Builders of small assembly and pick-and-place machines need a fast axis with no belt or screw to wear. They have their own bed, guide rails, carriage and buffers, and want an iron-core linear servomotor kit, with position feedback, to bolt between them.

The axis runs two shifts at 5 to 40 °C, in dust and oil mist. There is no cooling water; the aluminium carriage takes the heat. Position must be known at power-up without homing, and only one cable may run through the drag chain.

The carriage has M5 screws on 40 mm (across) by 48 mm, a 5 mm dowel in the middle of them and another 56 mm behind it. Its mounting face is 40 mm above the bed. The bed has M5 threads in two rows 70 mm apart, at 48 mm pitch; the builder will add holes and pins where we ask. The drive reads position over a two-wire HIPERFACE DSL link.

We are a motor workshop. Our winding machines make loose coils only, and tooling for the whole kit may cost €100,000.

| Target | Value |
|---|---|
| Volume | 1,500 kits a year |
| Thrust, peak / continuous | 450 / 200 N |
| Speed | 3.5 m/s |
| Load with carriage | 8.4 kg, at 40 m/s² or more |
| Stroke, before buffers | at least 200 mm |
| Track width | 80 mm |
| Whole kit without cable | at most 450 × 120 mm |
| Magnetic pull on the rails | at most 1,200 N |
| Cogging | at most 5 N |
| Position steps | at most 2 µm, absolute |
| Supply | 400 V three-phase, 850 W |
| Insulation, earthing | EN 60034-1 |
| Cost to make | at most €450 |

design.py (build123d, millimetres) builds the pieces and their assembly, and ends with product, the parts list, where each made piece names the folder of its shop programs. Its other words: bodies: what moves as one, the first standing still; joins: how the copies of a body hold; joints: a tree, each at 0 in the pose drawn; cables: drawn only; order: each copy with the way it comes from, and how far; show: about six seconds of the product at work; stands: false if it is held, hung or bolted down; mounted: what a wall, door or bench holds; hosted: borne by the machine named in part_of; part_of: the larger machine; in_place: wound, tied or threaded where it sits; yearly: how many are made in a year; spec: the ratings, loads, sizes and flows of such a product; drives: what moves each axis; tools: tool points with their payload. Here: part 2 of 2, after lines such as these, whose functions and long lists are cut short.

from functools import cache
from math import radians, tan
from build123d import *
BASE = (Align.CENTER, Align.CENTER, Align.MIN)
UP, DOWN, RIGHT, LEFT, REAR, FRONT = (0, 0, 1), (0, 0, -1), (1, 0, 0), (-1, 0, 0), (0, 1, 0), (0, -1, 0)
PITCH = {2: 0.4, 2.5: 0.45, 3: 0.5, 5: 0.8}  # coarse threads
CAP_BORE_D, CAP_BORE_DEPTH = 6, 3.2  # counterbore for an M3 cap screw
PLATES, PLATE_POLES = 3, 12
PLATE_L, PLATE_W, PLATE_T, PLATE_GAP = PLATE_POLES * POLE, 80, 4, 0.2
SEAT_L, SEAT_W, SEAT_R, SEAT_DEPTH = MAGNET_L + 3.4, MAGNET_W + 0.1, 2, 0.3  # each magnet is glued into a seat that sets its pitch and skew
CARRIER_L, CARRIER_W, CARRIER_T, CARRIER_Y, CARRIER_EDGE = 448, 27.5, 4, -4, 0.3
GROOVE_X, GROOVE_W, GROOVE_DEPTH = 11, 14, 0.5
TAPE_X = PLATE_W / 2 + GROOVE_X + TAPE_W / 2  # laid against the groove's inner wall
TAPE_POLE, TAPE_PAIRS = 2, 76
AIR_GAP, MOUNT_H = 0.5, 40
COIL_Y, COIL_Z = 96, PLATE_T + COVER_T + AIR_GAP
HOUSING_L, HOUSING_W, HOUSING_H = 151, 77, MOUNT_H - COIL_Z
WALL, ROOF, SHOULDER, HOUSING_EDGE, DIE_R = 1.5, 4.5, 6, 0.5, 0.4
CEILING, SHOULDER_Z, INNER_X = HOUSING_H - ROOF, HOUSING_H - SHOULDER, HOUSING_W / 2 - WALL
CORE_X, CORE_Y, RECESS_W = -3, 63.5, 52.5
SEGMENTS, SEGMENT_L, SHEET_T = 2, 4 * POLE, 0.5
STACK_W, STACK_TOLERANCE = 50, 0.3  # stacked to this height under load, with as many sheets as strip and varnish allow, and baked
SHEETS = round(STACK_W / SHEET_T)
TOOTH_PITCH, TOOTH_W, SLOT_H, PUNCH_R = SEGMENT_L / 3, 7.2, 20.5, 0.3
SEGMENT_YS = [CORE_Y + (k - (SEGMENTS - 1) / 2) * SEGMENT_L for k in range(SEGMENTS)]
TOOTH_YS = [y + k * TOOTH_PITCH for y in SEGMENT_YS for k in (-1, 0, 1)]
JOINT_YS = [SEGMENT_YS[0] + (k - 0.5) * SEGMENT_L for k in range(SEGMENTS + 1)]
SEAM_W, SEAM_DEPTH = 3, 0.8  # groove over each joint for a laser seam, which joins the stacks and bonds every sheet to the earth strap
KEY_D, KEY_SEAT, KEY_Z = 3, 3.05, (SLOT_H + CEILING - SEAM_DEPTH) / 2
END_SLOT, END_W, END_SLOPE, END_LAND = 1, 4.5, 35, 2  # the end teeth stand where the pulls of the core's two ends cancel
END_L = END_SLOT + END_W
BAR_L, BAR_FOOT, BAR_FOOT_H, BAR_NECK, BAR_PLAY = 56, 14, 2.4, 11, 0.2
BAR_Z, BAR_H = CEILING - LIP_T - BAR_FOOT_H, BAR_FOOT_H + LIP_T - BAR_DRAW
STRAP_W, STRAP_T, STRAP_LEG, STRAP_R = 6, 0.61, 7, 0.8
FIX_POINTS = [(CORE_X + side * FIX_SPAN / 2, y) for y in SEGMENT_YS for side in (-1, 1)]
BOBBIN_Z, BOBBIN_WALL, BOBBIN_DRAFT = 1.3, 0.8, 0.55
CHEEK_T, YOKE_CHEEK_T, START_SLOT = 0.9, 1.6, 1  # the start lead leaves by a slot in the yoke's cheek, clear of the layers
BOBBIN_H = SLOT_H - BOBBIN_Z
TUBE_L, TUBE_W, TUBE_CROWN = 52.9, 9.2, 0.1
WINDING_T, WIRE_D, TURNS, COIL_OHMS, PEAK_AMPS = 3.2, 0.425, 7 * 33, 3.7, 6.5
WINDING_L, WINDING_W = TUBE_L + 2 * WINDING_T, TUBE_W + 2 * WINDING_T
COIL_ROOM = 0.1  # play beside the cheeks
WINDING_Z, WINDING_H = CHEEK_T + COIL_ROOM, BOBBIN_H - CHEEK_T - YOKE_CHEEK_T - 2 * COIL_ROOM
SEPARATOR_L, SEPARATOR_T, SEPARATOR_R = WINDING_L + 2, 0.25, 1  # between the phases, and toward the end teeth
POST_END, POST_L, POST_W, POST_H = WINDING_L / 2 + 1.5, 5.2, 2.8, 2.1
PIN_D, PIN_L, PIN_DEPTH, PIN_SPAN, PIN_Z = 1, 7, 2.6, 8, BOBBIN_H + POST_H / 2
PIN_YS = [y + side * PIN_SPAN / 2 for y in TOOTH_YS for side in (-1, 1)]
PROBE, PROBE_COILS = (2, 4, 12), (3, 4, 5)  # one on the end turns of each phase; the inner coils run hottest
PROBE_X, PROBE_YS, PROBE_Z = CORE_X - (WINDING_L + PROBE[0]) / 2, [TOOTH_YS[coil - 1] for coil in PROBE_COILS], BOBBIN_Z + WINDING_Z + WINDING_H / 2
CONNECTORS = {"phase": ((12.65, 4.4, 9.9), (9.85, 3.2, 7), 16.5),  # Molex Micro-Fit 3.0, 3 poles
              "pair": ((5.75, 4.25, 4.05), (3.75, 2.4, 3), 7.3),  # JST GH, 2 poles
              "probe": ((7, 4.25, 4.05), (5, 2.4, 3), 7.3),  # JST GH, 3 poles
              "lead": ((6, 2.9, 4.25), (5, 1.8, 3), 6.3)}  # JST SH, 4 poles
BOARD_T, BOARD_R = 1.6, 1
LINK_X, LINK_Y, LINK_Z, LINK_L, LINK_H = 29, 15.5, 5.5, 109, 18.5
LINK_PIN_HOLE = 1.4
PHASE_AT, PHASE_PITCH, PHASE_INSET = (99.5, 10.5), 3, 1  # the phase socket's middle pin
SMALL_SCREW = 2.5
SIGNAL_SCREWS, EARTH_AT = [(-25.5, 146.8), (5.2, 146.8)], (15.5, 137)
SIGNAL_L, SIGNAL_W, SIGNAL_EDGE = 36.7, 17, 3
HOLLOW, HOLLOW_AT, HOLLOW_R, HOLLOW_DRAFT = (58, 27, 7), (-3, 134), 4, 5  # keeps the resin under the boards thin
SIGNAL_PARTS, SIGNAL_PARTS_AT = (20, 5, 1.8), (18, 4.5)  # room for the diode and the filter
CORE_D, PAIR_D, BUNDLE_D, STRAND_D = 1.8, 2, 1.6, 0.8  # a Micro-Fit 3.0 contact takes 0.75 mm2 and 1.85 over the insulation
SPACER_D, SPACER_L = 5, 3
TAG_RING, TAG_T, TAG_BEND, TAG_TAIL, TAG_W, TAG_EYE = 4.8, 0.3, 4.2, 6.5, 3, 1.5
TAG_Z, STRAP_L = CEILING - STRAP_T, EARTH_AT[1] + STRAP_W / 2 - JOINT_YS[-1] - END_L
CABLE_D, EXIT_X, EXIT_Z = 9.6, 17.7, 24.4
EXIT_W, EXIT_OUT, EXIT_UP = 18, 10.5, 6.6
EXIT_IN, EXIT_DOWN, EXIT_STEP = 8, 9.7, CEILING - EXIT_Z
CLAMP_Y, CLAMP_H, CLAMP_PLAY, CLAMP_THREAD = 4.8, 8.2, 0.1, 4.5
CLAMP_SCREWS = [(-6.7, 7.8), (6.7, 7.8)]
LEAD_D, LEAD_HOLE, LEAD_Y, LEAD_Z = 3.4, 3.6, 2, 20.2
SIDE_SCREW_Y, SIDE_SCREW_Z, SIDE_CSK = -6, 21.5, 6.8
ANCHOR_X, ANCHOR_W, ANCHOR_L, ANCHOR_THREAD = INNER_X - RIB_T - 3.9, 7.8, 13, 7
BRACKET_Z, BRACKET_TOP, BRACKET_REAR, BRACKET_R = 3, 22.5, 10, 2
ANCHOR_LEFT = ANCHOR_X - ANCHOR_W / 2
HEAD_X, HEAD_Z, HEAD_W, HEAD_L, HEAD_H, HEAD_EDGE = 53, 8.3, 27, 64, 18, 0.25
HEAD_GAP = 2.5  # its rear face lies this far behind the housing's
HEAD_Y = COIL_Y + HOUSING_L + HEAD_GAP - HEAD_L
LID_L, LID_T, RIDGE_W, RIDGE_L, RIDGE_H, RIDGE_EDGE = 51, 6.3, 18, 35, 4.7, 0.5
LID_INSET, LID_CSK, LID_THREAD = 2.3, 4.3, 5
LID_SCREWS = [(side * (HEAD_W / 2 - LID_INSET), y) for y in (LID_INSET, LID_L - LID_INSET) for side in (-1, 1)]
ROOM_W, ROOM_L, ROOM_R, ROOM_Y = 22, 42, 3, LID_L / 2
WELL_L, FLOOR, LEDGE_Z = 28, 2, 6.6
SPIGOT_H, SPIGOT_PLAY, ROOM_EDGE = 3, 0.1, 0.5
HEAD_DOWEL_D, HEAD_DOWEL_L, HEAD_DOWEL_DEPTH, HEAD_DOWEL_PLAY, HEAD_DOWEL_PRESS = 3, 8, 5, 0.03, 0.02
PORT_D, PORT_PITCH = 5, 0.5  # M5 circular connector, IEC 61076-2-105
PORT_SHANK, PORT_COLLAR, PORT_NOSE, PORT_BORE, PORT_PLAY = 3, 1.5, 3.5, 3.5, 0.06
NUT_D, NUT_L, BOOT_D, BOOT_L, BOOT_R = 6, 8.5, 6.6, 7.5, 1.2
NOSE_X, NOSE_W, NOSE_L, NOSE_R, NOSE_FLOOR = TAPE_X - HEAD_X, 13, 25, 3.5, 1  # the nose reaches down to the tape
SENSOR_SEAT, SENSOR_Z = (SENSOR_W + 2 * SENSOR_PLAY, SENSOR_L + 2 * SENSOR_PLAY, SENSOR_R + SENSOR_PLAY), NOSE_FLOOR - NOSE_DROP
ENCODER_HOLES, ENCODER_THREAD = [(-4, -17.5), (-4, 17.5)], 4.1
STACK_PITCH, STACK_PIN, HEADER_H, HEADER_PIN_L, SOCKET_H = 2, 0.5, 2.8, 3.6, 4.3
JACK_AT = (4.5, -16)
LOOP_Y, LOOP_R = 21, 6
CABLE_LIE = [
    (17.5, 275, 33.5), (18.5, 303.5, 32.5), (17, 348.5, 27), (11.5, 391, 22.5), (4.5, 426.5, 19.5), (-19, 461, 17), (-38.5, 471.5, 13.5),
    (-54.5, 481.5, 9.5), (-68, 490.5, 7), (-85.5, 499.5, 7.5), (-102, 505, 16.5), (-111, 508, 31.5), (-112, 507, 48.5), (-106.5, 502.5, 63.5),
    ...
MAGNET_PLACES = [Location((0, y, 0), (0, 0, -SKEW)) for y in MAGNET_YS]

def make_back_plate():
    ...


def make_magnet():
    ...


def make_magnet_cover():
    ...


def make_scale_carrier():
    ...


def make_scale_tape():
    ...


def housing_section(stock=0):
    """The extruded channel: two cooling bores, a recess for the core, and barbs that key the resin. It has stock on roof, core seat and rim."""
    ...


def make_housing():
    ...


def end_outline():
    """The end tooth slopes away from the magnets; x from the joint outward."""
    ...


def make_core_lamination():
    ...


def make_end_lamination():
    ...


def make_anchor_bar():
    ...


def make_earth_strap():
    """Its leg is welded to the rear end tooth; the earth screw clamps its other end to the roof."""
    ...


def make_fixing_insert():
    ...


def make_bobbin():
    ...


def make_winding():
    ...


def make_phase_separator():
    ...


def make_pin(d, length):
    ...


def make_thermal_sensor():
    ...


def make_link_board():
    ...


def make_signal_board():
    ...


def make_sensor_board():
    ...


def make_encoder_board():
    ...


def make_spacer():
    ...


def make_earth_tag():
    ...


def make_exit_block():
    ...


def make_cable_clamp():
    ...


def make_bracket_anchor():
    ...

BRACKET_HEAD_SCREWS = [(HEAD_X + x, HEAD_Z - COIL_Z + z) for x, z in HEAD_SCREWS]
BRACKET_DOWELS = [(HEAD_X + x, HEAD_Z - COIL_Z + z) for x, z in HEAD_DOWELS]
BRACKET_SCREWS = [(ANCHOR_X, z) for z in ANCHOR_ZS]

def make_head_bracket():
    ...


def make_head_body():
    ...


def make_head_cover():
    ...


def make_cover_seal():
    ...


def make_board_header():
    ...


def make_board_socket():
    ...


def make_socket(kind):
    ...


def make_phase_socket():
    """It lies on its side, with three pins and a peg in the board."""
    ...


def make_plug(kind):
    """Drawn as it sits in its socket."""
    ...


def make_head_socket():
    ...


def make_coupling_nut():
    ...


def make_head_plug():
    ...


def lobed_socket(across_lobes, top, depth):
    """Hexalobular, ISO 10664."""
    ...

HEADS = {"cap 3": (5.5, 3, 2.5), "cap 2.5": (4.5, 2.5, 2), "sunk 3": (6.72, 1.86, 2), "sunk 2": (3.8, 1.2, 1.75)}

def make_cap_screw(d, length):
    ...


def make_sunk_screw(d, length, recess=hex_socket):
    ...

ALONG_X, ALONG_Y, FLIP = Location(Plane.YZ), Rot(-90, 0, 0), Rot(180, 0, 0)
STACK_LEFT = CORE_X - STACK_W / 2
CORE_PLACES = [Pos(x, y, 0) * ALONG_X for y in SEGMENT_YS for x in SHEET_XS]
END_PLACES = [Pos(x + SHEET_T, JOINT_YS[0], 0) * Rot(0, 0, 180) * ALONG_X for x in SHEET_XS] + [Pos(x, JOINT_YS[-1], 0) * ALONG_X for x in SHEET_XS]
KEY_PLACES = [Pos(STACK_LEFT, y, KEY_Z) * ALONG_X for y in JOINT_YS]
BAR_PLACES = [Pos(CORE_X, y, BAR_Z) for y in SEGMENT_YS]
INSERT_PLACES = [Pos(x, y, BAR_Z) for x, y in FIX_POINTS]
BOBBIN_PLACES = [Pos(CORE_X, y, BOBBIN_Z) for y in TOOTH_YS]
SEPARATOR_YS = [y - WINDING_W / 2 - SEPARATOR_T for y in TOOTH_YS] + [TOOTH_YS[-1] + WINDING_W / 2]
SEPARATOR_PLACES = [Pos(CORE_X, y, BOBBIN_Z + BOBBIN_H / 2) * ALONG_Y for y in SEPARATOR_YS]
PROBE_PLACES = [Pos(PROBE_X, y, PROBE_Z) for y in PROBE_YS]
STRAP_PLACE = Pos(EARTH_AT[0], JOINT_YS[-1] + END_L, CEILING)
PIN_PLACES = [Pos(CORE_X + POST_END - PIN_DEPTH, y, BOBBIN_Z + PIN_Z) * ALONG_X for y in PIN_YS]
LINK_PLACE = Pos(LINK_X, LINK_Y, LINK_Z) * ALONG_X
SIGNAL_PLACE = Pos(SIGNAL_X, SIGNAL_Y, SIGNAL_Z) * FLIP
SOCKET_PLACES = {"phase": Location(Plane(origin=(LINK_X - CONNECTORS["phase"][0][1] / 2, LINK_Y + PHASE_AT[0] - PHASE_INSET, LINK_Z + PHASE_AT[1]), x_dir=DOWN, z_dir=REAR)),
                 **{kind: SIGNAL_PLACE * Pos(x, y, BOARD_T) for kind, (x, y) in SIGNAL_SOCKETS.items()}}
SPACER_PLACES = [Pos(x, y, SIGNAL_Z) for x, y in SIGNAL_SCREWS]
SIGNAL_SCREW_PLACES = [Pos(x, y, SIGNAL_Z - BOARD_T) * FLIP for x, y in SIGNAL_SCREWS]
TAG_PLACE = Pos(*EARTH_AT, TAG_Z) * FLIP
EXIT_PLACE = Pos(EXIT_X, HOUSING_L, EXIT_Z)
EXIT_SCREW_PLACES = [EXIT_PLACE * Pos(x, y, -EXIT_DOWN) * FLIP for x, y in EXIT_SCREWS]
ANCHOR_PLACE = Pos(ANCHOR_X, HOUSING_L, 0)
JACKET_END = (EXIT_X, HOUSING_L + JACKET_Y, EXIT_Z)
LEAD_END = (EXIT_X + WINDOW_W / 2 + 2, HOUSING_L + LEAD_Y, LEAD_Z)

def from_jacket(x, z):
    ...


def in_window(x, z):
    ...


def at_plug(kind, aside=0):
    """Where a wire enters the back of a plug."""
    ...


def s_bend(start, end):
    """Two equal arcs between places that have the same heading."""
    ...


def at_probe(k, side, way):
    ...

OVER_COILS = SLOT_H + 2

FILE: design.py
POTTED_WIRES = [
    (CORE_D, "black plastic", [from_jacket(1.3, -2.4), *s_bend(in_window(1.3, -5.6), at_plug("phase", PHASE_PITCH))]),
    (CORE_D, "brown plastic", [from_jacket(1.3, 0), *s_bend(in_window(1.3, -3.1), at_plug("phase"))]),
    (CORE_D, "grey plastic", [from_jacket(1.3, 2.4), *s_bend(in_window(1.3, -0.6), at_plug("phase", -PHASE_PITCH))]),
    (CORE_D, "#7fb520 plastic", [from_jacket(-1.3, 1.5), in_window(-1.3, -1.6), ((EARTH_AT[0], EARTH_AT[1] - TAG_BEND, TAG_Z - TAG_TAIL + TAG_W / 2), FRONT)]),
    (PAIR_D, "blue plastic", [from_jacket(-1.3, -1.2), in_window(-1.3, -4.1), ((13.5, 136.5, 16), (-0.6, -0.3, -1)), ((5, 137, 9.8), LEFT), at_plug("pair")]),
    (BUNDLE_D, "white plastic", [(LEAD_END, LEFT), in_window(-0.7, -6.3), ((15.5, 136.5, 13), (-0.5, -1, -1)), ((6, 132.5, 10), LEFT), ((-6, 135, 10), (-1, 0.4, 0)), at_plug("lead")]),
    *[(STRAND_D, "red plastic", [at_probe(k, 1, UP), ((PROBE_X, PROBE_YS[k] + TOOTH_PITCH / 2, OVER_COILS), REAR), at_probe(k + 1, -1, DOWN)]) for k in (0, 1)],
    (STRAND_D, "red plastic", [at_probe(0, -1, UP), ((PROBE_X + 2.5, PROBE_YS[0] + 5, OVER_COILS), REAR), ((PROBE_X + 1.4, SEGMENT_YS[-1], OVER_COILS), REAR),
                               ((PROBE_X + 3, JOINT_YS[-1], OVER_COILS), REAR), ((-27, 122, 17), (0.5, 1, -0.8)), ((-22, 132, 11), REAR), at_plug("probe", 1.25)]),
    (STRAND_D, "red plastic", [at_probe(2, 1, UP), ((PROBE_X, JOINT_YS[-1], OVER_COILS), REAR), ((-30, 122, 17), (0.5, 1, -0.8)), ((-25, 132, 11), REAR), at_plug("probe", -1.25)]),
]


def wire_run(d, points):
    """The room that a wire takes."""
    with BuildPart() as run:
        with BuildLine() as path:
            for (a, out), (b, into) in zip(points, points[1:]):
                a, b = Vector(a), Vector(b)
                reach = (b - a).length / 3
                Bezier(a, a + Vector(out).normalized() * reach, b - Vector(into).normalized() * reach, b)
        with BuildSketch(Plane(origin=points[0][0], z_dir=points[0][1])) as cord:
            Circle(d / 2)
        sweep(cord.sketch, path.wire())
    return run.part


def cast_in_wires():
    """Each wire from the exit block's window or the sensor on, a little way into its plug."""
    runs = []
    for d, _, points in POTTED_WIRES:
        inside = points if d == STRAND_D else points[1:]
        (first, out), (last, into) = inside[0], inside[-1]
        runs.append(wire_run(d, [(Vector(first) - Vector(out) * 0.2, out), *inside[1:-1], (Vector(last) + Vector(into) * 0.2, into)]))
    return runs


@cache
def potted_parts():
    """The room that core, coils, boards and fittings take inside the housing."""
    # The resin also runs between the coils, round the anchor and into the exit block's window, where it seals the cores
    with BuildPart() as parts:
        with BuildSketch(Plane.YZ.offset(STACK_LEFT)):
            with Locations((CORE_Y, 0)):
                with Locations((0, SLOT_H)):
                    Rectangle(SEGMENTS * SEGMENT_L + SEAM_W, CEILING - SLOT_H, align=(Align.CENTER, Align.MIN))
                with GridLocations(TOOTH_PITCH, 0, len(TOOTH_YS), 1):
                    Rectangle(TOOTH_W, SLOT_H, align=(Align.CENTER, Align.MIN))
            Polygon(*[(JOINT_YS[-1] + x, y) for x, y in end_outline()], align=None)
            Polygon(*[(JOINT_YS[0] - x, y) for x, y in reversed(end_outline())], align=None)
        extrude(amount=STACK_W)
        with Locations((CORE_X, CORE_Y, BOBBIN_Z)):
            Box(WINDING_L + 2 * COIL_ROOM, SEGMENTS * SEGMENT_L + 2 * END_SLOT, BOBBIN_H, align=BASE)
        with Locations(SEPARATOR_PLACES):
            Box(SEPARATOR_L, BOBBIN_H, SEPARATOR_T, align=BASE)
        with Locations((CORE_X, CORE_Y, SLOT_H)):
            Box(POST_END, PIN_YS[-1] - PIN_YS[0] + POST_W, POST_H, align=(Align.MIN, Align.CENTER, Align.MIN))
        with Locations((CORE_X, CORE_Y, SHOULDER_Z)):
            Box(RECESS_W + 2 * DIE_R, SEGMENTS * SEGMENT_L + 2 * END_L, CEILING - SHOULDER_Z, align=BASE)
        with Locations(BAR_PLACES), Locations((0, 0, -BAR_PLAY)):
            Box(BAR_L, BAR_FOOT, BAR_H + BAR_PLAY, align=BASE)
        with Locations(PIN_PLACES):
            Cylinder(LINK_PIN_HOLE / 2, PIN_L, align=BASE)
        with Locations(LINK_PLACE):
            Box(LINK_L, LINK_H, BOARD_T, align=Align.MIN)
        with Locations(SIGNAL_PLACE):
            Box(SIGNAL_L, SIGNAL_W, BOARD_T, align=Align.MIN)
            with Locations((*SIGNAL_PARTS_AT, BOARD_T)):
                Box(*SIGNAL_PARTS, align=BASE)
        for kind, place in SOCKET_PLACES.items():
            socket, nose, mated = CONNECTORS[kind]
            with Locations(place):
                Box(*socket, align=BASE)
                Box(nose[0], socket[1], mated, align=BASE)
        with Locations(PROBE_PLACES):
            Box(*PROBE)
        with Locations(STRAP_PLACE):
            Box(STRAP_W, STRAP_L, STRAP_T, align=(Align.CENTER, Align.MIN, Align.MAX))
            Box(STRAP_W, STRAP_T + STRAP_R, STRAP_LEG, align=(Align.CENTER, Align.MIN, Align.MAX))
        with Locations(SPACER_PLACES):
            Cylinder(SPACER_D / 2, SPACER_L, align=BASE)
        with Locations(SIGNAL_SCREW_PLACES):
            Cylinder(HEADS["cap 2.5"][0] / 2, HEADS["cap 2.5"][1], align=BASE)
        with Locations(TAG_PLACE):
            Cylinder(TAG_RING / 2, TAG_T + HEADS["cap 2.5"][1], align=BASE)
            Box(TAG_W, TAG_BEND + TAG_T, TAG_TAIL, align=(Align.CENTER, Align.MIN, Align.MIN))
        with Locations(EXIT_PLACE * Pos(0, 0, -EXIT_DOWN)):
            Box(EXIT_W, EXIT_IN, EXIT_DOWN + EXIT_STEP, align=(Align.CENTER, Align.MAX, Align.MIN))
        with Locations(EXIT_SCREW_PLACES):
            Cylinder(HEADS["cap 3"][0] / 2, HEADS["cap 3"][1], align=BASE)
        with Locations((ANCHOR_LEFT, HOUSING_L, BRACKET_Z)):
            Box(INNER_X - ANCHOR_LEFT, ANCHOR_L, SHOULDER_Z - BRACKET_Z, align=(Align.MIN, Align.MAX, Align.MIN))
    return parts.part


@cache
def potting_hollow():
    with BuildPart() as hollow:
        with BuildSketch():
            with Locations(HOLLOW_AT):
                RectangleRounded(*HOLLOW[:2], HOLLOW_R)
        extrude(amount=HOLLOW[2], taper=HOLLOW_DRAFT)
    return hollow.part


@cache
def make_potting():
    with BuildPart() as potting:
        with BuildSketch(Plane.XZ):
            Rectangle(2 * INNER_X, SHOULDER_Z, align=(Align.CENTER, Align.MIN))
            with Locations((CORE_X, 0)):
                Rectangle(RECESS_W + 2 * DIE_R, CEILING, align=(Align.CENTER, Align.MIN))
            add(housing_section(), mode=Mode.SUBTRACT)
        extrude(amount=-HOUSING_L)
        add(potted_parts(), mode=Mode.SUBTRACT)
        add(potting_hollow(), mode=Mode.SUBTRACT)
        for run in cast_in_wires():
            add(run, mode=Mode.SUBTRACT)
    return potting.part


COIL = Pos(0, COIL_Y, COIL_Z)
HEAD = Pos(HEAD_X, HEAD_Y, HEAD_Z)
LID = HEAD * Pos(0, 0, HEAD_H)
BRACKET = COIL * Pos(0, HOUSING_L, 0)
ENCODER = HEAD * Pos(0, ROOM_Y, LEDGE_Z)
SENSOR = HEAD * Pos(NOSE_X, ROOM_Y, SENSOR_Z)
PORT = LID * Pos(0, RIDGE_L, LID_T) * ALONG_Y
LEAD_PLACES = [COIL * SOCKET_PLACES["lead"], ENCODER * Pos(*JACK_AT, BOARD_T)]
PLATE_PLACES = [Pos(0, (k + 0.5) * PLATE_L, 0) for k in range(PLATES)]

if __name__ == "__main__":
    assembly = Compound(children=[
        *[place * make_back_plate() for place in PLATE_PLACES],  # Back plate
        *[place * Pos(0, 0, PLATE_T - SEAT_DEPTH) * spot * make_magnet() for place in PLATE_PLACES for spot in MAGNET_PLACES],  # Magnet
        *[place * Pos(0, 0, PLATE_T) * make_magnet_cover() for place in PLATE_PLACES],  # Magnet cover
        Pos(PLATE_W / 2, CARRIER_Y, 0) * make_scale_carrier(),  # Scale carrier-1
        Pos(TAPE_X, CARRIER_Y + CARRIER_L / 2, CARRIER_T - GROOVE_DEPTH) * make_scale_tape(),  # Scale tape-1
        COIL * make_housing(),  # Housing-1
        *[COIL * place * make_core_lamination() for place in CORE_PLACES],  # Core lamination
        *[COIL * place * make_end_lamination() for place in END_PLACES],  # End lamination
        *[COIL * place * make_pin(KEY_D, STACK_W) for place in KEY_PLACES],  # Key pin
        COIL * STRAP_PLACE * make_earth_strap(),  # Earth strap-1
        *[COIL * place * make_anchor_bar() for place in BAR_PLACES],  # Anchor bar
        *[COIL * place * make_fixing_insert() for place in INSERT_PLACES],  # Fixing insert
        *[COIL * place * make_bobbin() for place in BOBBIN_PLACES],  # Bobbin
        *[COIL * place * Pos(0, 0, WINDING_Z) * make_winding() for place in BOBBIN_PLACES],  # Stator winding
        *[COIL * place * make_phase_separator() for place in SEPARATOR_PLACES],  # Phase separator
        *[COIL * place * make_pin(PIN_D, PIN_L) for place in PIN_PLACES],  # Coil pin
        COIL * LINK_PLACE * make_link_board(),  # Link board-1
        COIL * SOCKET_PLACES["phase"] * make_phase_socket(),  # Phase socket-1
        COIL * SOCKET_PLACES["phase"] * make_plug("phase"),  # Phase plug-1
        *[COIL * place * make_thermal_sensor() for place in PROBE_PLACES],  # Thermal sensor
        COIL * SIGNAL_PLACE * make_signal_board(),  # Signal board-1
        COIL * SOCKET_PLACES["pair"] * make_socket("pair"),  # Pair socket-1
        COIL * SOCKET_PLACES["pair"] * make_plug("pair"),  # Pair plug-1
        COIL * SOCKET_PLACES["probe"] * make_socket("probe"),  # Thermal socket-1
        COIL * SOCKET_PLACES["probe"] * make_plug("probe"),  # Thermal plug-1
        *[COIL * place * make_spacer() for place in SPACER_PLACES],  # Spacer
        *[COIL * place * make_cap_screw(SMALL_SCREW, 8) for place in SIGNAL_SCREW_PLACES],  # Signal board screw
        COIL * TAG_PLACE * make_earth_tag(),  # Earth tag-1
        COIL * TAG_PLACE * Pos(0, 0, TAG_T) * make_cap_screw(SMALL_SCREW, 5),  # Earth screw-1
        COIL * EXIT_PLACE * make_exit_block(),  # Exit block-1
        *[COIL * place * make_cap_screw(3, 16) for place in EXIT_SCREW_PLACES],  # Exit block screw
        COIL * EXIT_PLACE * make_cable_clamp(),  # Cable clamp-1
        *[COIL * EXIT_PLACE * Pos(x, y, -CLAMP_H) * FLIP * make_cap_screw(SMALL_SCREW, 12) for x, y in CLAMP_SCREWS],  # Cable clamp screw
        COIL * ANCHOR_PLACE * make_bracket_anchor(),  # Bracket anchor-1
        BRACKET * Pos(HOUSING_W / 2 - (SIDE_CSK - HEADS["sunk 3"][0]) / 2, SIDE_SCREW_Y, SIDE_SCREW_Z) * ALONG_X * make_sunk_screw(3, 8),  # Side screw-1
        COIL * make_potting(),  # Potting-1
        BRACKET * make_head_bracket(),  # Head bracket-1
        *[BRACKET * Pos(x, BRACKET_REAR - CAP_BORE_DEPTH, z) * ALONG_Y * make_cap_screw(3, 10) for x, z in BRACKET_SCREWS],  # Bracket screw
        *[BRACKET * Pos(x, BRACKET_REAR - CAP_BORE_DEPTH, z) * ALONG_Y * make_cap_screw(3, 10) for x, z in BRACKET_HEAD_SCREWS],  # Head screw
        *[BRACKET * Pos(x, HEAD_GAP - HEAD_DOWEL_L / 2, z) * ALONG_Y * make_pin(HEAD_DOWEL_D, HEAD_DOWEL_L) for x, z in BRACKET_DOWELS],  # Head dowel
        HEAD * make_head_body(),  # Head body-1
        SENSOR * make_sensor_board(),  # Sensor board-1
        SENSOR * Pos(0, 0, BOARD_T) * make_board_header(),  # Board header-1
        ENCODER * Pos(NOSE_X, 0, -SOCKET_H) * make_board_socket(),  # Board socket-1
        ENCODER * make_encoder_board(),  # Encoder board-1
        *[ENCODER * Pos(x, y, BOARD_T) * make_cap_screw(SMALL_SCREW, 5) for x, y in ENCODER_HOLES],  # Encoder board screw
        *[place * make_socket("lead") for place in LEAD_PLACES],  # Lead socket
        *[place * make_plug("lead") for place in LEAD_PLACES],  # Lead plug
        LID * Pos(0, ROOM_Y, -SPIGOT_H / 2) * make_cover_seal(),  # Cover seal-1
        LID * make_head_cover(),  # Head cover-1
        *[LID * Pos(x, y, LID_T - (LID_CSK - 2) / 2 + HEADS["sunk 2"][1]) * make_sunk_screw(2, 10, lobed_socket) for x, y in LID_SCREWS],  # Cover screw
        PORT * make_head_socket(),  # Head socket-1
        PORT * make_coupling_nut(),  # Coupling nut-1
        PORT * make_head_plug(),  # Head plug-1
    ])


def copies(name, count, first=1):
    return [f"{name}-{first + k}" for k in range(count)]


def put(names, way, travel):
    return {"put": [names] if isinstance(names, str) else names, "from": way, "travel": travel}


def wire(d, colour, place, *points):
    """A cable on the coil unit through points (place, heading) given in the frame of place."""
    origin = place.position
    return {"d": d, "finish": colour, "through": [["coil unit", list(origin + Vector(at)), list(way)] for at, way in points]}


STACKS = {"front segment": copies("Core lamination", SHEETS), "rear segment": copies("Core lamination", SHEETS, SHEETS + 1),
          "front end tooth": copies("End lamination", SHEETS), "rear end tooth": copies("End lamination", SHEETS, SHEETS + 1)}
ROW = ["front end tooth", "front segment", "rear segment", "rear end tooth"]
MIDDLE = {name: sheets[SHEETS // 2] for name, sheets in STACKS.items()}
COILS = range(1, len(TOOTH_YS) + 1)
MATES = [("Phase socket-1", "Phase plug-1", "Link board-1"), ("Pair socket-1", "Pair plug-1", "Signal board-1"), ("Thermal socket-1", "Thermal plug-1", "Signal board-1"),
         ("Lead socket-1", "Lead plug-1", "Signal board-1"), ("Lead socket-2", "Lead plug-2", "Encoder board-1")]


def hybrid_cable():
    start = COIL.position + Vector(JACKET_END)
    mouth = COIL.position + Vector(EXIT_X, HOUSING_L + EXIT_OUT, EXIT_Z)
    lie = [mouth, *map(Vector, CABLE_LIE)]
    ways = [(lie[min(k + 1, len(lie) - 1)] - lie[k - 1]).normalized() for k in range(1, len(lie))]
    return wire(CABLE_D, "#f4600c plastic", Location(), (start, REAR), (mouth, REAR), *zip(lie[1:], ways))


def head_cores():
    """From the head's socket to the plug on the encoder board, with one turn to spare, so that the cover can be lifted and the plug drawn."""
    x, top = JACK_AT[0], HEAD_H + LID_T
    y, z = LOOP_Y, top - LOOP_R
    return wire(BUNDLE_D, "white plastic", HEAD, ((0, RIDGE_L - PORT_SHANK, top), FRONT), ((0, y, top), FRONT), ((0, y - LOOP_R, z), DOWN), ((x / 2, y, z - LOOP_R), (0.25, 1, 0)),
                ((x, y + LOOP_R, z), UP), ((x, y, top), FRONT), ((x, ROOM_Y + JACK_AT[1], LEDGE_Z + BOARD_T + CONNECTORS["lead"][2]), DOWN))


def made(folder, material, finish, **more):
    return {"folder": folder, "material": material, "finish": finish, **more}


def connector(name, finish, grams):
    """A bought plug or socket."""
    return {"bought": name, "material": "PA6", "finish": f"{finish} plastic", "grams": grams}


def port_thread(male, start, end):
    return {"male": male, "d": PORT_D, "pitch": PORT_PITCH, "from": [0, 0, start], "to": [0, 0, end]}


HEAD_PLUG = "M5 cable plug, 4 poles, keyed, IP67, 60 V 1 A, moulded on a screened PUR lead"


product = {
    "name": "Iron-core linear servomotor kit, 80 mm, 450 N",
    "yearly": 1500,
    "part_of": "linear axis of a machine, with its bed, guide rails, carriage and end buffers",
    "stands": False,
    "mounted": [*copies("Back plate", PLATES), "Scale carrier-1"],
    "pieces": {
        "Back plate": made("back_plate", "mild steel S235", "nickel"),
        "Magnet": {"bought": "NdFeB block magnet N50M 56 x 9 x 4", "material": "neodymium", "finish": "nickel", "grams": 15.1},
        "Magnet cover": made("magnet_cover", "bakelite", "#26292a plastic"),
        "Scale carrier": made("scale_carrier", "aluminium 6063-T6", "aluminium"),
        "Scale tape": {"bought": f"absolute magnetic scale tape 10 x 1, nonius {TAPE_PAIRS}/{TAPE_PAIRS - 1} pole pairs, {TAPE_POLE} mm poles, self-adhesive, with stainless cover strip",
                       "material": "stainless steel", "finish": "stainless steel", "grams": 25},
        "Housing": made("housing", "aluminium 6063-T6", "aluminium"),
        "Core lamination": made("core_lamination", "electrical steel M400-50A", "dark grey steel"),
        "End lamination": made("end_lamination", "electrical steel M400-50A", "dark grey steel"),
        "Key pin": {"bought": "ISO2338 3x50"},
        "Earth strap": made("earth_strap", "stainless steel 304", "stainless steel"),
        "Anchor bar": made("anchor_bar", "alloy steel 42CrMo4", "zinc steel"),  # bright bar, sold quenched and tempered (+QT+C)
        "Fixing insert": made("fixing_insert", "steel C45", "nickel"),
        "Bobbin": made("bobbin", "PBT-GF30 V0", "#d9d2bd plastic"),
        "Stator winding": {"bought": f"enamelled copper wire {WIRE_D} mm, grade 2, class 200, {TURNS} turns, {COIL_OHMS} ohm", "material": "copper", "finish": "copper", "grams": 40},
        "Phase separator": made("phase_separator", "PET", "#efe8d2 plastic"),  # self-adhesive slot insulation; the film is faced with aramid paper
        "Coil pin": {"bought": "solder pin 1 x 7, tinned bronze", "material": "phosphor bronze", "finish": "tinned", "grams": 0.05},
        "Link board": made("link_board", "FR4", "green plastic"),
        "Phase socket": connector("Molex Micro-Fit 3.0 header 43650-0300, 3 poles, 600 V 7 A", "black", 0.8),
        "Phase plug": connector("Molex Micro-Fit 3.0 receptacle 43645-0300, keyed, with crimp contacts for 0.75 mm2", "black", 0.8),
        "Thermal sensor": {"bought": "PTC winding temperature sensor 110 C, one of a DIN 44082 triple, reinforced insulation, 12 x 4 x 2", "material": "ceramic", "finish": "white plastic", "grams": 0.3},
        "Signal board": made("signal_board", "FR4", "green plastic"),
        "Pair socket": connector("JST GH socket BM02B-GHS-TBT, 2 pins", "white", 0.1),
        "Pair plug": connector("JST GH plug GHR-02V-S, keyed, 2 pins", "white", 0.06),
        "Thermal socket": connector("JST GH socket BM03B-GHS-TBT, 3 pins", "white", 0.12),
        "Thermal plug": connector("JST GH plug GHR-03V-S, keyed, 3 pins", "white", 0.08),
        "Spacer": {"bought": "round spacer M2.5 x 3, bore 2.7, outside 5, aluminium", "material": "aluminium", "finish": "aluminium", "grams": 0.11},
        "Signal board screw": {"bought": "ISO4762 M2.5x8"},
        "Earth tag": {"bought": "solder tag M2.5, tail bent up 90 deg", "material": "brass, tinned", "finish": "tinned", "grams": 0.08},
        "Earth screw": {"bought": "ISO4762 M2.5x5"},
        "Exit block": made("exit_block", "aluminium 6061-T6", "aluminium"),
        "Exit block screw": {"bought": "ISO4762 M3x16"},
        "Cable clamp": made("cable_clamp", "aluminium 6061-T6", "aluminium"),
        "Cable clamp screw": {"bought": "ISO4762 M2.5x12"},
        "Bracket anchor": made("bracket_anchor", "aluminium 6061-T6", "aluminium"),
        "Side screw": {"bought": "ISO10642 M3x8"},
        "Potting": made("potting", "bakelite", "#1f2220 plastic"),
        "Head bracket": made("head_bracket", "aluminium 6061-T6", "aluminium"),
        "Bracket screw": {"bought": "ISO4762 M3x10"},
        "Head screw": {"bought": "ISO4762 M3x10"},
        "Head dowel": {"bought": "ISO2338 3x8"},
        "Head body": made("head_body", "aluminium 6061-T6", "aluminium"),
        "Sensor board": made("sensor_board", "FR4", "green plastic"),
        "Board header": connector("pin header 2x3, 2 mm pitch, surface mount", "black", 0.2),
        "Board socket": connector("pin socket 2x3, 2 mm pitch, surface mount", "black", 0.2),
        "Encoder board": made("encoder_board", "FR4", "green plastic"),
        "Encoder board screw": {"bought": "ISO4762 M2.5x5"},
        "Lead socket": connector("JST SH socket BM04B-SRSS-TB, 4 pins", "white", 0.1),
        "Lead plug": connector("JST SH plug SHR-04V-S, keyed, 4 pins", "white", 0.05),
        "Cover seal": {"bought": "O-ring 36 x 1 NBR", "material": "rubber NBR", "finish": "black rubber", "grams": 0.11},
        "Head cover": made("head_cover", "aluminium 6061-T6", "aluminium"),
        "Cover screw": {"bought": "ISO 14581 countersunk screw M2 x 10, A2", "material": "stainless steel", "finish": "stainless steel", "grams": 0.25,
                        "threads": [{"male": True, "d": 2, "pitch": PITCH[2], "from": [0, 0, -HEADS["sunk 2"][1]], "to": [0, 0, -10]}]},
        "Head socket": {"bought": "M5 panel socket, 4 poles, IP67, 60 V 1 A, with its seal and leads", "material": "brass", "finish": "nickel", "grams": 0.9,
                        "threads": [port_thread(True, 0, -PORT_SHANK), port_thread(True, PORT_COLLAR, PORT_COLLAR + PORT_NOSE)]},

        "Coupling nut": {"bought": HEAD_PLUG, "material": "brass", "finish": "nickel", "grams": 0.8, "threads": [port_thread(False, PORT_COLLAR, PORT_COLLAR + PORT_NOSE)]},
        "Head plug": {"bought": HEAD_PLUG, "material": "PA6", "finish": "black plastic", "grams": 0.5},
    },
    "bodies": {
        "track": [*copies("Back plate", PLATES), *copies("Magnet", PLATES * PLATE_POLES), *copies("Magnet cover", PLATES), "Scale carrier-1", "Scale tape-1"],
        "coil unit": [copy for name, count in {
            "Housing": 1, "Core lamination": SEGMENTS * SHEETS, "End lamination": 2 * SHEETS, "Key pin": len(JOINT_YS), "Earth strap": 1, "Anchor bar": SEGMENTS,
            "Fixing insert": len(FIX_POINTS), "Bobbin": len(COILS), "Stator winding": len(COILS), "Phase separator": len(SEPARATOR_YS), "Coil pin": len(PIN_YS),
            "Link board": 1, "Phase socket": 1, "Phase plug": 1, "Thermal sensor": len(PROBE_YS), "Signal board": 1, "Pair socket": 1, "Pair plug": 1,
            "Thermal socket": 1, "Thermal plug": 1, "Spacer": 2, "Signal board screw": 2, "Earth tag": 1, "Earth screw": 1, "Exit block": 1, "Exit block screw": 2,
            "Cable clamp": 1, "Cable clamp screw": 2, "Bracket anchor": 1, "Side screw": 1, "Potting": 1, "Head bracket": 1, "Bracket screw": 2, "Head screw": 2,
            "Head dowel": 2, "Head body": 1, "Sensor board": 1, "Board header": 1, "Board socket": 1, "Encoder board": 1, "Encoder board screw": 2,
            "Lead socket": 2, "Lead plug": 2, "Cover seal": 1, "Head cover": 1, "Cover screw": 4, "Head socket": 1, "Coupling nut": 1, "Head plug": 1,
        }.items() for copy in copies(name, count)],
    },
    "joins": [
        *[[f"Magnet-{k + 1}", f"Back plate-{k // PLATE_POLES + 1}", "glue"] for k in range(PLATES * PLATE_POLES)],
        *[[f"Magnet cover-{k + 1}", f"Back plate-{k + 1}", "overmould"] for k in range(PLATES)],
        ["Scale tape-1", "Scale carrier-1", "glue"],
        *[[a, b, "glue"] for sheets in STACKS.values() for a, b in zip(sheets, sheets[1:])],  # baked bonding varnish
        *[[a, b, "weld"] for front, rear in zip(ROW, ROW[1:]) for a, b in zip(STACKS[front], STACKS[rear])],  # the three laser seams
        *[[f"Key pin-{k + 1}", STACKS[name][0], "weld"] for k, name in enumerate(ROW[1:])],  # tacked at the end
        ["Earth strap-1", STACKS[ROW[-1]][round((EARTH_AT[0] - STACK_LEFT) / SHEET_T)], "weld"],
        *[["Potting-1", STACKS[name][0], "overmould"] for name in ROW],
        *[["Potting-1", bar, "overmould"] for bar in copies("Anchor bar", SEGMENTS)],
        *[[f"Fixing insert-{k + 1}", f"Anchor bar-{k // 2 + 1}", "press"] for k in range(len(FIX_POINTS))],
        *[[f"Bobbin-{k}", MIDDLE[ROW[(k + 2) // 3]], "glue"] for k in COILS],
        *[[f"Stator winding-{k}", f"Bobbin-{k}", "linked"] for k in COILS],
        *[[f"Bobbin-{k // 2 + 1}", f"Coil pin-{k + 1}", "overmould"] for k in range(len(PIN_YS))],
        *[[pin, "Link board-1", "solder"] for pin in copies("Coil pin", len(PIN_YS))],
        *[[f"Phase separator-{k + 1}", f"Stator winding-{min(k + 1, len(COILS))}", "glue"] for k in range(len(SEPARATOR_YS))],
        *[[f"Thermal sensor-{k + 1}", f"Stator winding-{coil}", "glue"] for k, coil in enumerate(PROBE_COILS)],
        ["Potting-1", "Housing-1", "overmould"],
        *[[dowel, "Head body-1", "press"] for dowel in copies("Head dowel", 2)],
        ["Sensor board-1", "Head body-1", "glue"],
        ["Board header-1", "Sensor board-1", "solder"],
        ["Board socket-1", "Encoder board-1", "solder"],
        *[[socket, board, "solder"] for socket, _, board in MATES],
        *[[plug, socket, "press"] for socket, plug, _ in MATES],
        # The resin locks the screws that it covers; the others go in with thread lock
    ],
    # The machine's rails guide the slide and hold the air gap; its buffers end the range.
    "joints": [{"name": "travel", "type": "slide", "on": "track", "moves": "coil unit", "at": [CORE_X, COIL_Y + CORE_Y, MOUNT_H], "axis": REAR,
                "range": [-COIL_Y, PLATES * PLATE_L - HOUSING_L - COIL_Y], "hosted": True}],
    # 84 N/A: 2.4 A gives the rated force with 2% of ripple and 165 W of loss when hot; at 6.5 A the teeth saturate, and give 470 N.
    # Without current it cogs by 1 N. The magnets pull with 960 N.
    "drives": [{"joint": "travel", "by": ["Magnet-14", "Stator winding-3"], "rated": 200, "peak": 450, "speed": 3500, "brake": False}],
    # The rails carry the payload's weight; the peak force speeds payload and coil unit up at 45 m/s2.
    "tools": [{"on": "Housing-1", "at": [CORE_X, COIL_Y + CORE_Y, MOUNT_H], "payload_kg": 8.4}],
    # Supply rails, all from the servo drive in the machine's cabinet, which has the fuses and the overload trip, and whose safe torque off is the stop circuit:
    #   U, V, W: 400 V three-phase (560 V link), 2.4 A rated, 6.5 A peak; 3 x 0.75 mm2 to the phase plug on the link board, two windings in series a phase, in star.
    #   Earth: 0.75 mm2 to the earth tag, whose screw clamps it and the core's earth strap to the bare underside of the roof. The screen ends under the cable clamp.
    #     The track is earthed by its screws in the machine's bed.
    #   Feedback: 12 V, 0.1 A, with HIPERFACE DSL at 9.375 MBd on one 110 ohm pair; by the signal board, the head lead and its M5 plug to the encoder board.
    #   5 V, 0.14 A from the encoder board's converter: the nonius encoder chip by the board connector, and the 3.3 V regulator.
    #   3.3 V, 80 mA: link logic with its 75 MHz clock, processor, nameplate memory and line driver.
    #   Thermal sensors: all three in series, by the signal board and two cores of the head lead to an input of the processor.
    "cables": [
        hybrid_cable(),
        *[wire(d, colour, COIL, *points) for d, colour, points in POTTED_WIRES],
        wire(LEAD_D, "black rubber", COIL,
             (PORT.position - COIL.position + Vector(0, NUT_L + BOOT_L, 0), REAR),
             ((HOUSING_W / 2, HOUSING_L + LEAD_Y, LEAD_Z), LEFT), (LEAD_END, LEFT)),
        head_cores(),
        *[wire(WIRE_D, "copper", COIL, ((CORE_X + WINDING_L / 2, y, SLOT_H - 4), (0.7, 0, 1)), (((CORE_X + POST_END + LINK_X) / 2, y, BOBBIN_Z + PIN_Z - PIN_D / 2), UP)) for y in PIN_YS[0::2]],
        *[wire(WIRE_D, "copper", COIL, ((CORE_X + TUBE_L / 2 + WIRE_D, y, SLOT_H - YOKE_CHEEK_T), UP), ((CORE_X + WINDING_L / 2, y, BOBBIN_Z + PIN_Z), RIGHT),
               (((CORE_X + POST_END + LINK_X) / 2, y + (PIN_SPAN - PIN_D) / 2, BOBBIN_Z + PIN_Z), REAR)) for y in TOOTH_YS],
    ],
    "order": [
        *[step for k in range(PLATES) for step in (
            {"group": f"magnet plate {k + 1}", "steps": [{"put": [f"Back plate-{k + 1}"]}, put(copies("Magnet", PLATE_POLES, k * PLATE_POLES + 1), UP, 10),
                                                         put(f"Magnet cover-{k + 1}", UP, 10)]},  # the cover is moulded on
            put(f"@magnet plate {k + 1}", UP, 20))],
        put("Scale carrier-1", UP, 15),
        put("Scale tape-1", UP, 10),
        # Each bobbin is moulded round its pins
        *[{"group": f"coil {k}", "steps": [{"put": copies("Coil pin", 2, 2 * k - 1)}, put(f"Bobbin-{k}", LEFT, 10), {"put": [f"Stator winding-{k}"], "in_place": "wound"},
                                           put(f"Phase separator-{k}", FRONT, 5), *[put(f"Phase separator-{k + 1}", REAR, 5)] * (k == COILS[-1])]} for k in COILS],
        *[{"group": f"anchor {k + 1}", "steps": [{"put": [f"Anchor bar-{k + 1}"]}, put(copies("Fixing insert", 2, 2 * k + 1), DOWN, 12)]} for k in range(SEGMENTS)],
        *[{"group": name, "steps": [{"put": STACKS[name][:1]}, *[put(sheet, RIGHT, 3) for sheet in STACKS[name][1:]]]} for name in ROW],
        {"group": "links", "steps": [{"put": ["Link board-1"]}, put("Phase socket-1", LEFT, 10)]},
        # The row is keyed and welded before the coils go on, and is then handled as one piece.
        {"group": "core", "steps": [
            {"put": [f"@{ROW[0]}"]}, *[put(f"@{name}", REAR, 20) for name in ROW[1:]], put(copies("Key pin", len(JOINT_YS)), LEFT, 55), put("Earth strap-1", REAR, 10),
            *[put(f"@anchor {k + 1}", RIGHT, 55) for k in range(SEGMENTS)], *[put(f"@coil {k}", DOWN, 25) for k in COILS],
            put("@links", RIGHT, 15), put(copies("Thermal sensor", len(PROBE_YS)), LEFT, 10)]},
        {"group": "signals", "steps": [{"put": ["Signal board-1"]}, put(["Pair socket-1", "Thermal socket-1", "Lead socket-1"], DOWN, 10)]},
        # Cable and head lead are passed through the block, clamped, and given their plugs and earth tag on the bench.
        {"group": "cable end", "steps": [{"put": ["Exit block-1"]}, put("Cable clamp-1", DOWN, 12), put(copies("Cable clamp screw", 2), DOWN, 15)]},
        {"group": "head cover", "steps": [{"put": ["Head cover-1"]}, put("Head socket-1", REAR, 22), put("Cover seal-1", DOWN, 6)]},
        {"group": "sensor", "steps": [{"put": ["Sensor board-1"]}, put("Board header-1", UP, 10)]},
        {"group": "encoder", "steps": [{"put": ["Encoder board-1"]}, put("Board socket-1", DOWN, 10), put("Lead socket-2", UP, 10)]},
        # The head is closed and tested before it meets the motor.
        {"group": "head", "steps": [
            {"put": ["Head body-1"]}, put(copies("Head dowel", 2), REAR, 10), put("@sensor", UP, 25), put("@encoder", UP, 25), put(copies("Encoder board screw", 2), UP, 20),
            put("Lead plug-2", UP, 15), put("@head cover", UP, 10), put(copies("Cover screw", 4), UP, 16), put("Head bracket-1", REAR, 12), put(copies("Head screw", 2), REAR, 15)]},
        {"group": "motor", "steps": [
            {"put": ["Housing-1"]}, put(copies("Spacer", 2), DOWN, 30), put("@signals", DOWN, 30), put(copies("Signal board screw", 2), DOWN, 35), put("@core", DOWN, 35),
            put("@cable end", DOWN, 35), put(copies("Exit block screw", 2), DOWN, 35), put("Earth tag-1", DOWN, 30), put("Earth screw-1", DOWN, 35),
            {"put": ["Phase plug-1"], "path": [[0, 8, 0], [0, 0, -25]]}, put(["Pair plug-1", "Thermal plug-1", "Lead plug-1"], DOWN, 25),
            put("Bracket anchor-1", DOWN, 30), put("Side screw-1", RIGHT, 12),
            # Four screws in the inserts draw the core onto its milled seat while the resin cures.
            {"put": ["Potting-1"], "in_place": "poured"},
            put("@head", REAR, 70), put(copies("Bracket screw", 2), REAR, 20), put(["Coupling nut-1", "Head plug-1"], REAR, 16)]},
        # Bolted under the machine's carriage, the motor rolls in over the track's end; lowered from above, the magnets would snatch it.
        put("@motor", REAR, CARRIER_L - COIL_Y),
    ],
    "show": [{"move": {"travel": -90}, "seconds": 1}, {"move": {"travel": 178}, "seconds": 1.4}, {"move": {"travel": 60}, "seconds": 0.6},
             {"move": {"travel": -10}, "seconds": 0.6}, {"move": {"travel": -90}, "seconds": 0.6}, {"move": {"travel": 178}, "seconds": 1}, {"move": {"travel": 0}, "seconds": 0.8}],
    # The mass is an estimate: 1.5 kg of coil unit, 3.8 kg a metre of track, and 0.3 kg of head and scale.
    "spec": {"grams": 3450, "size": [PLATE_W + CARRIER_W, CARRIER_L, MOUNT_H], "volts": 400, "watts": 850,
             "loads": [{"on": "Housing-1", "newtons": 450, "way": REAR}, {"on": "Anchor bar-1", "newtons": 525, "way": DOWN}]},
}
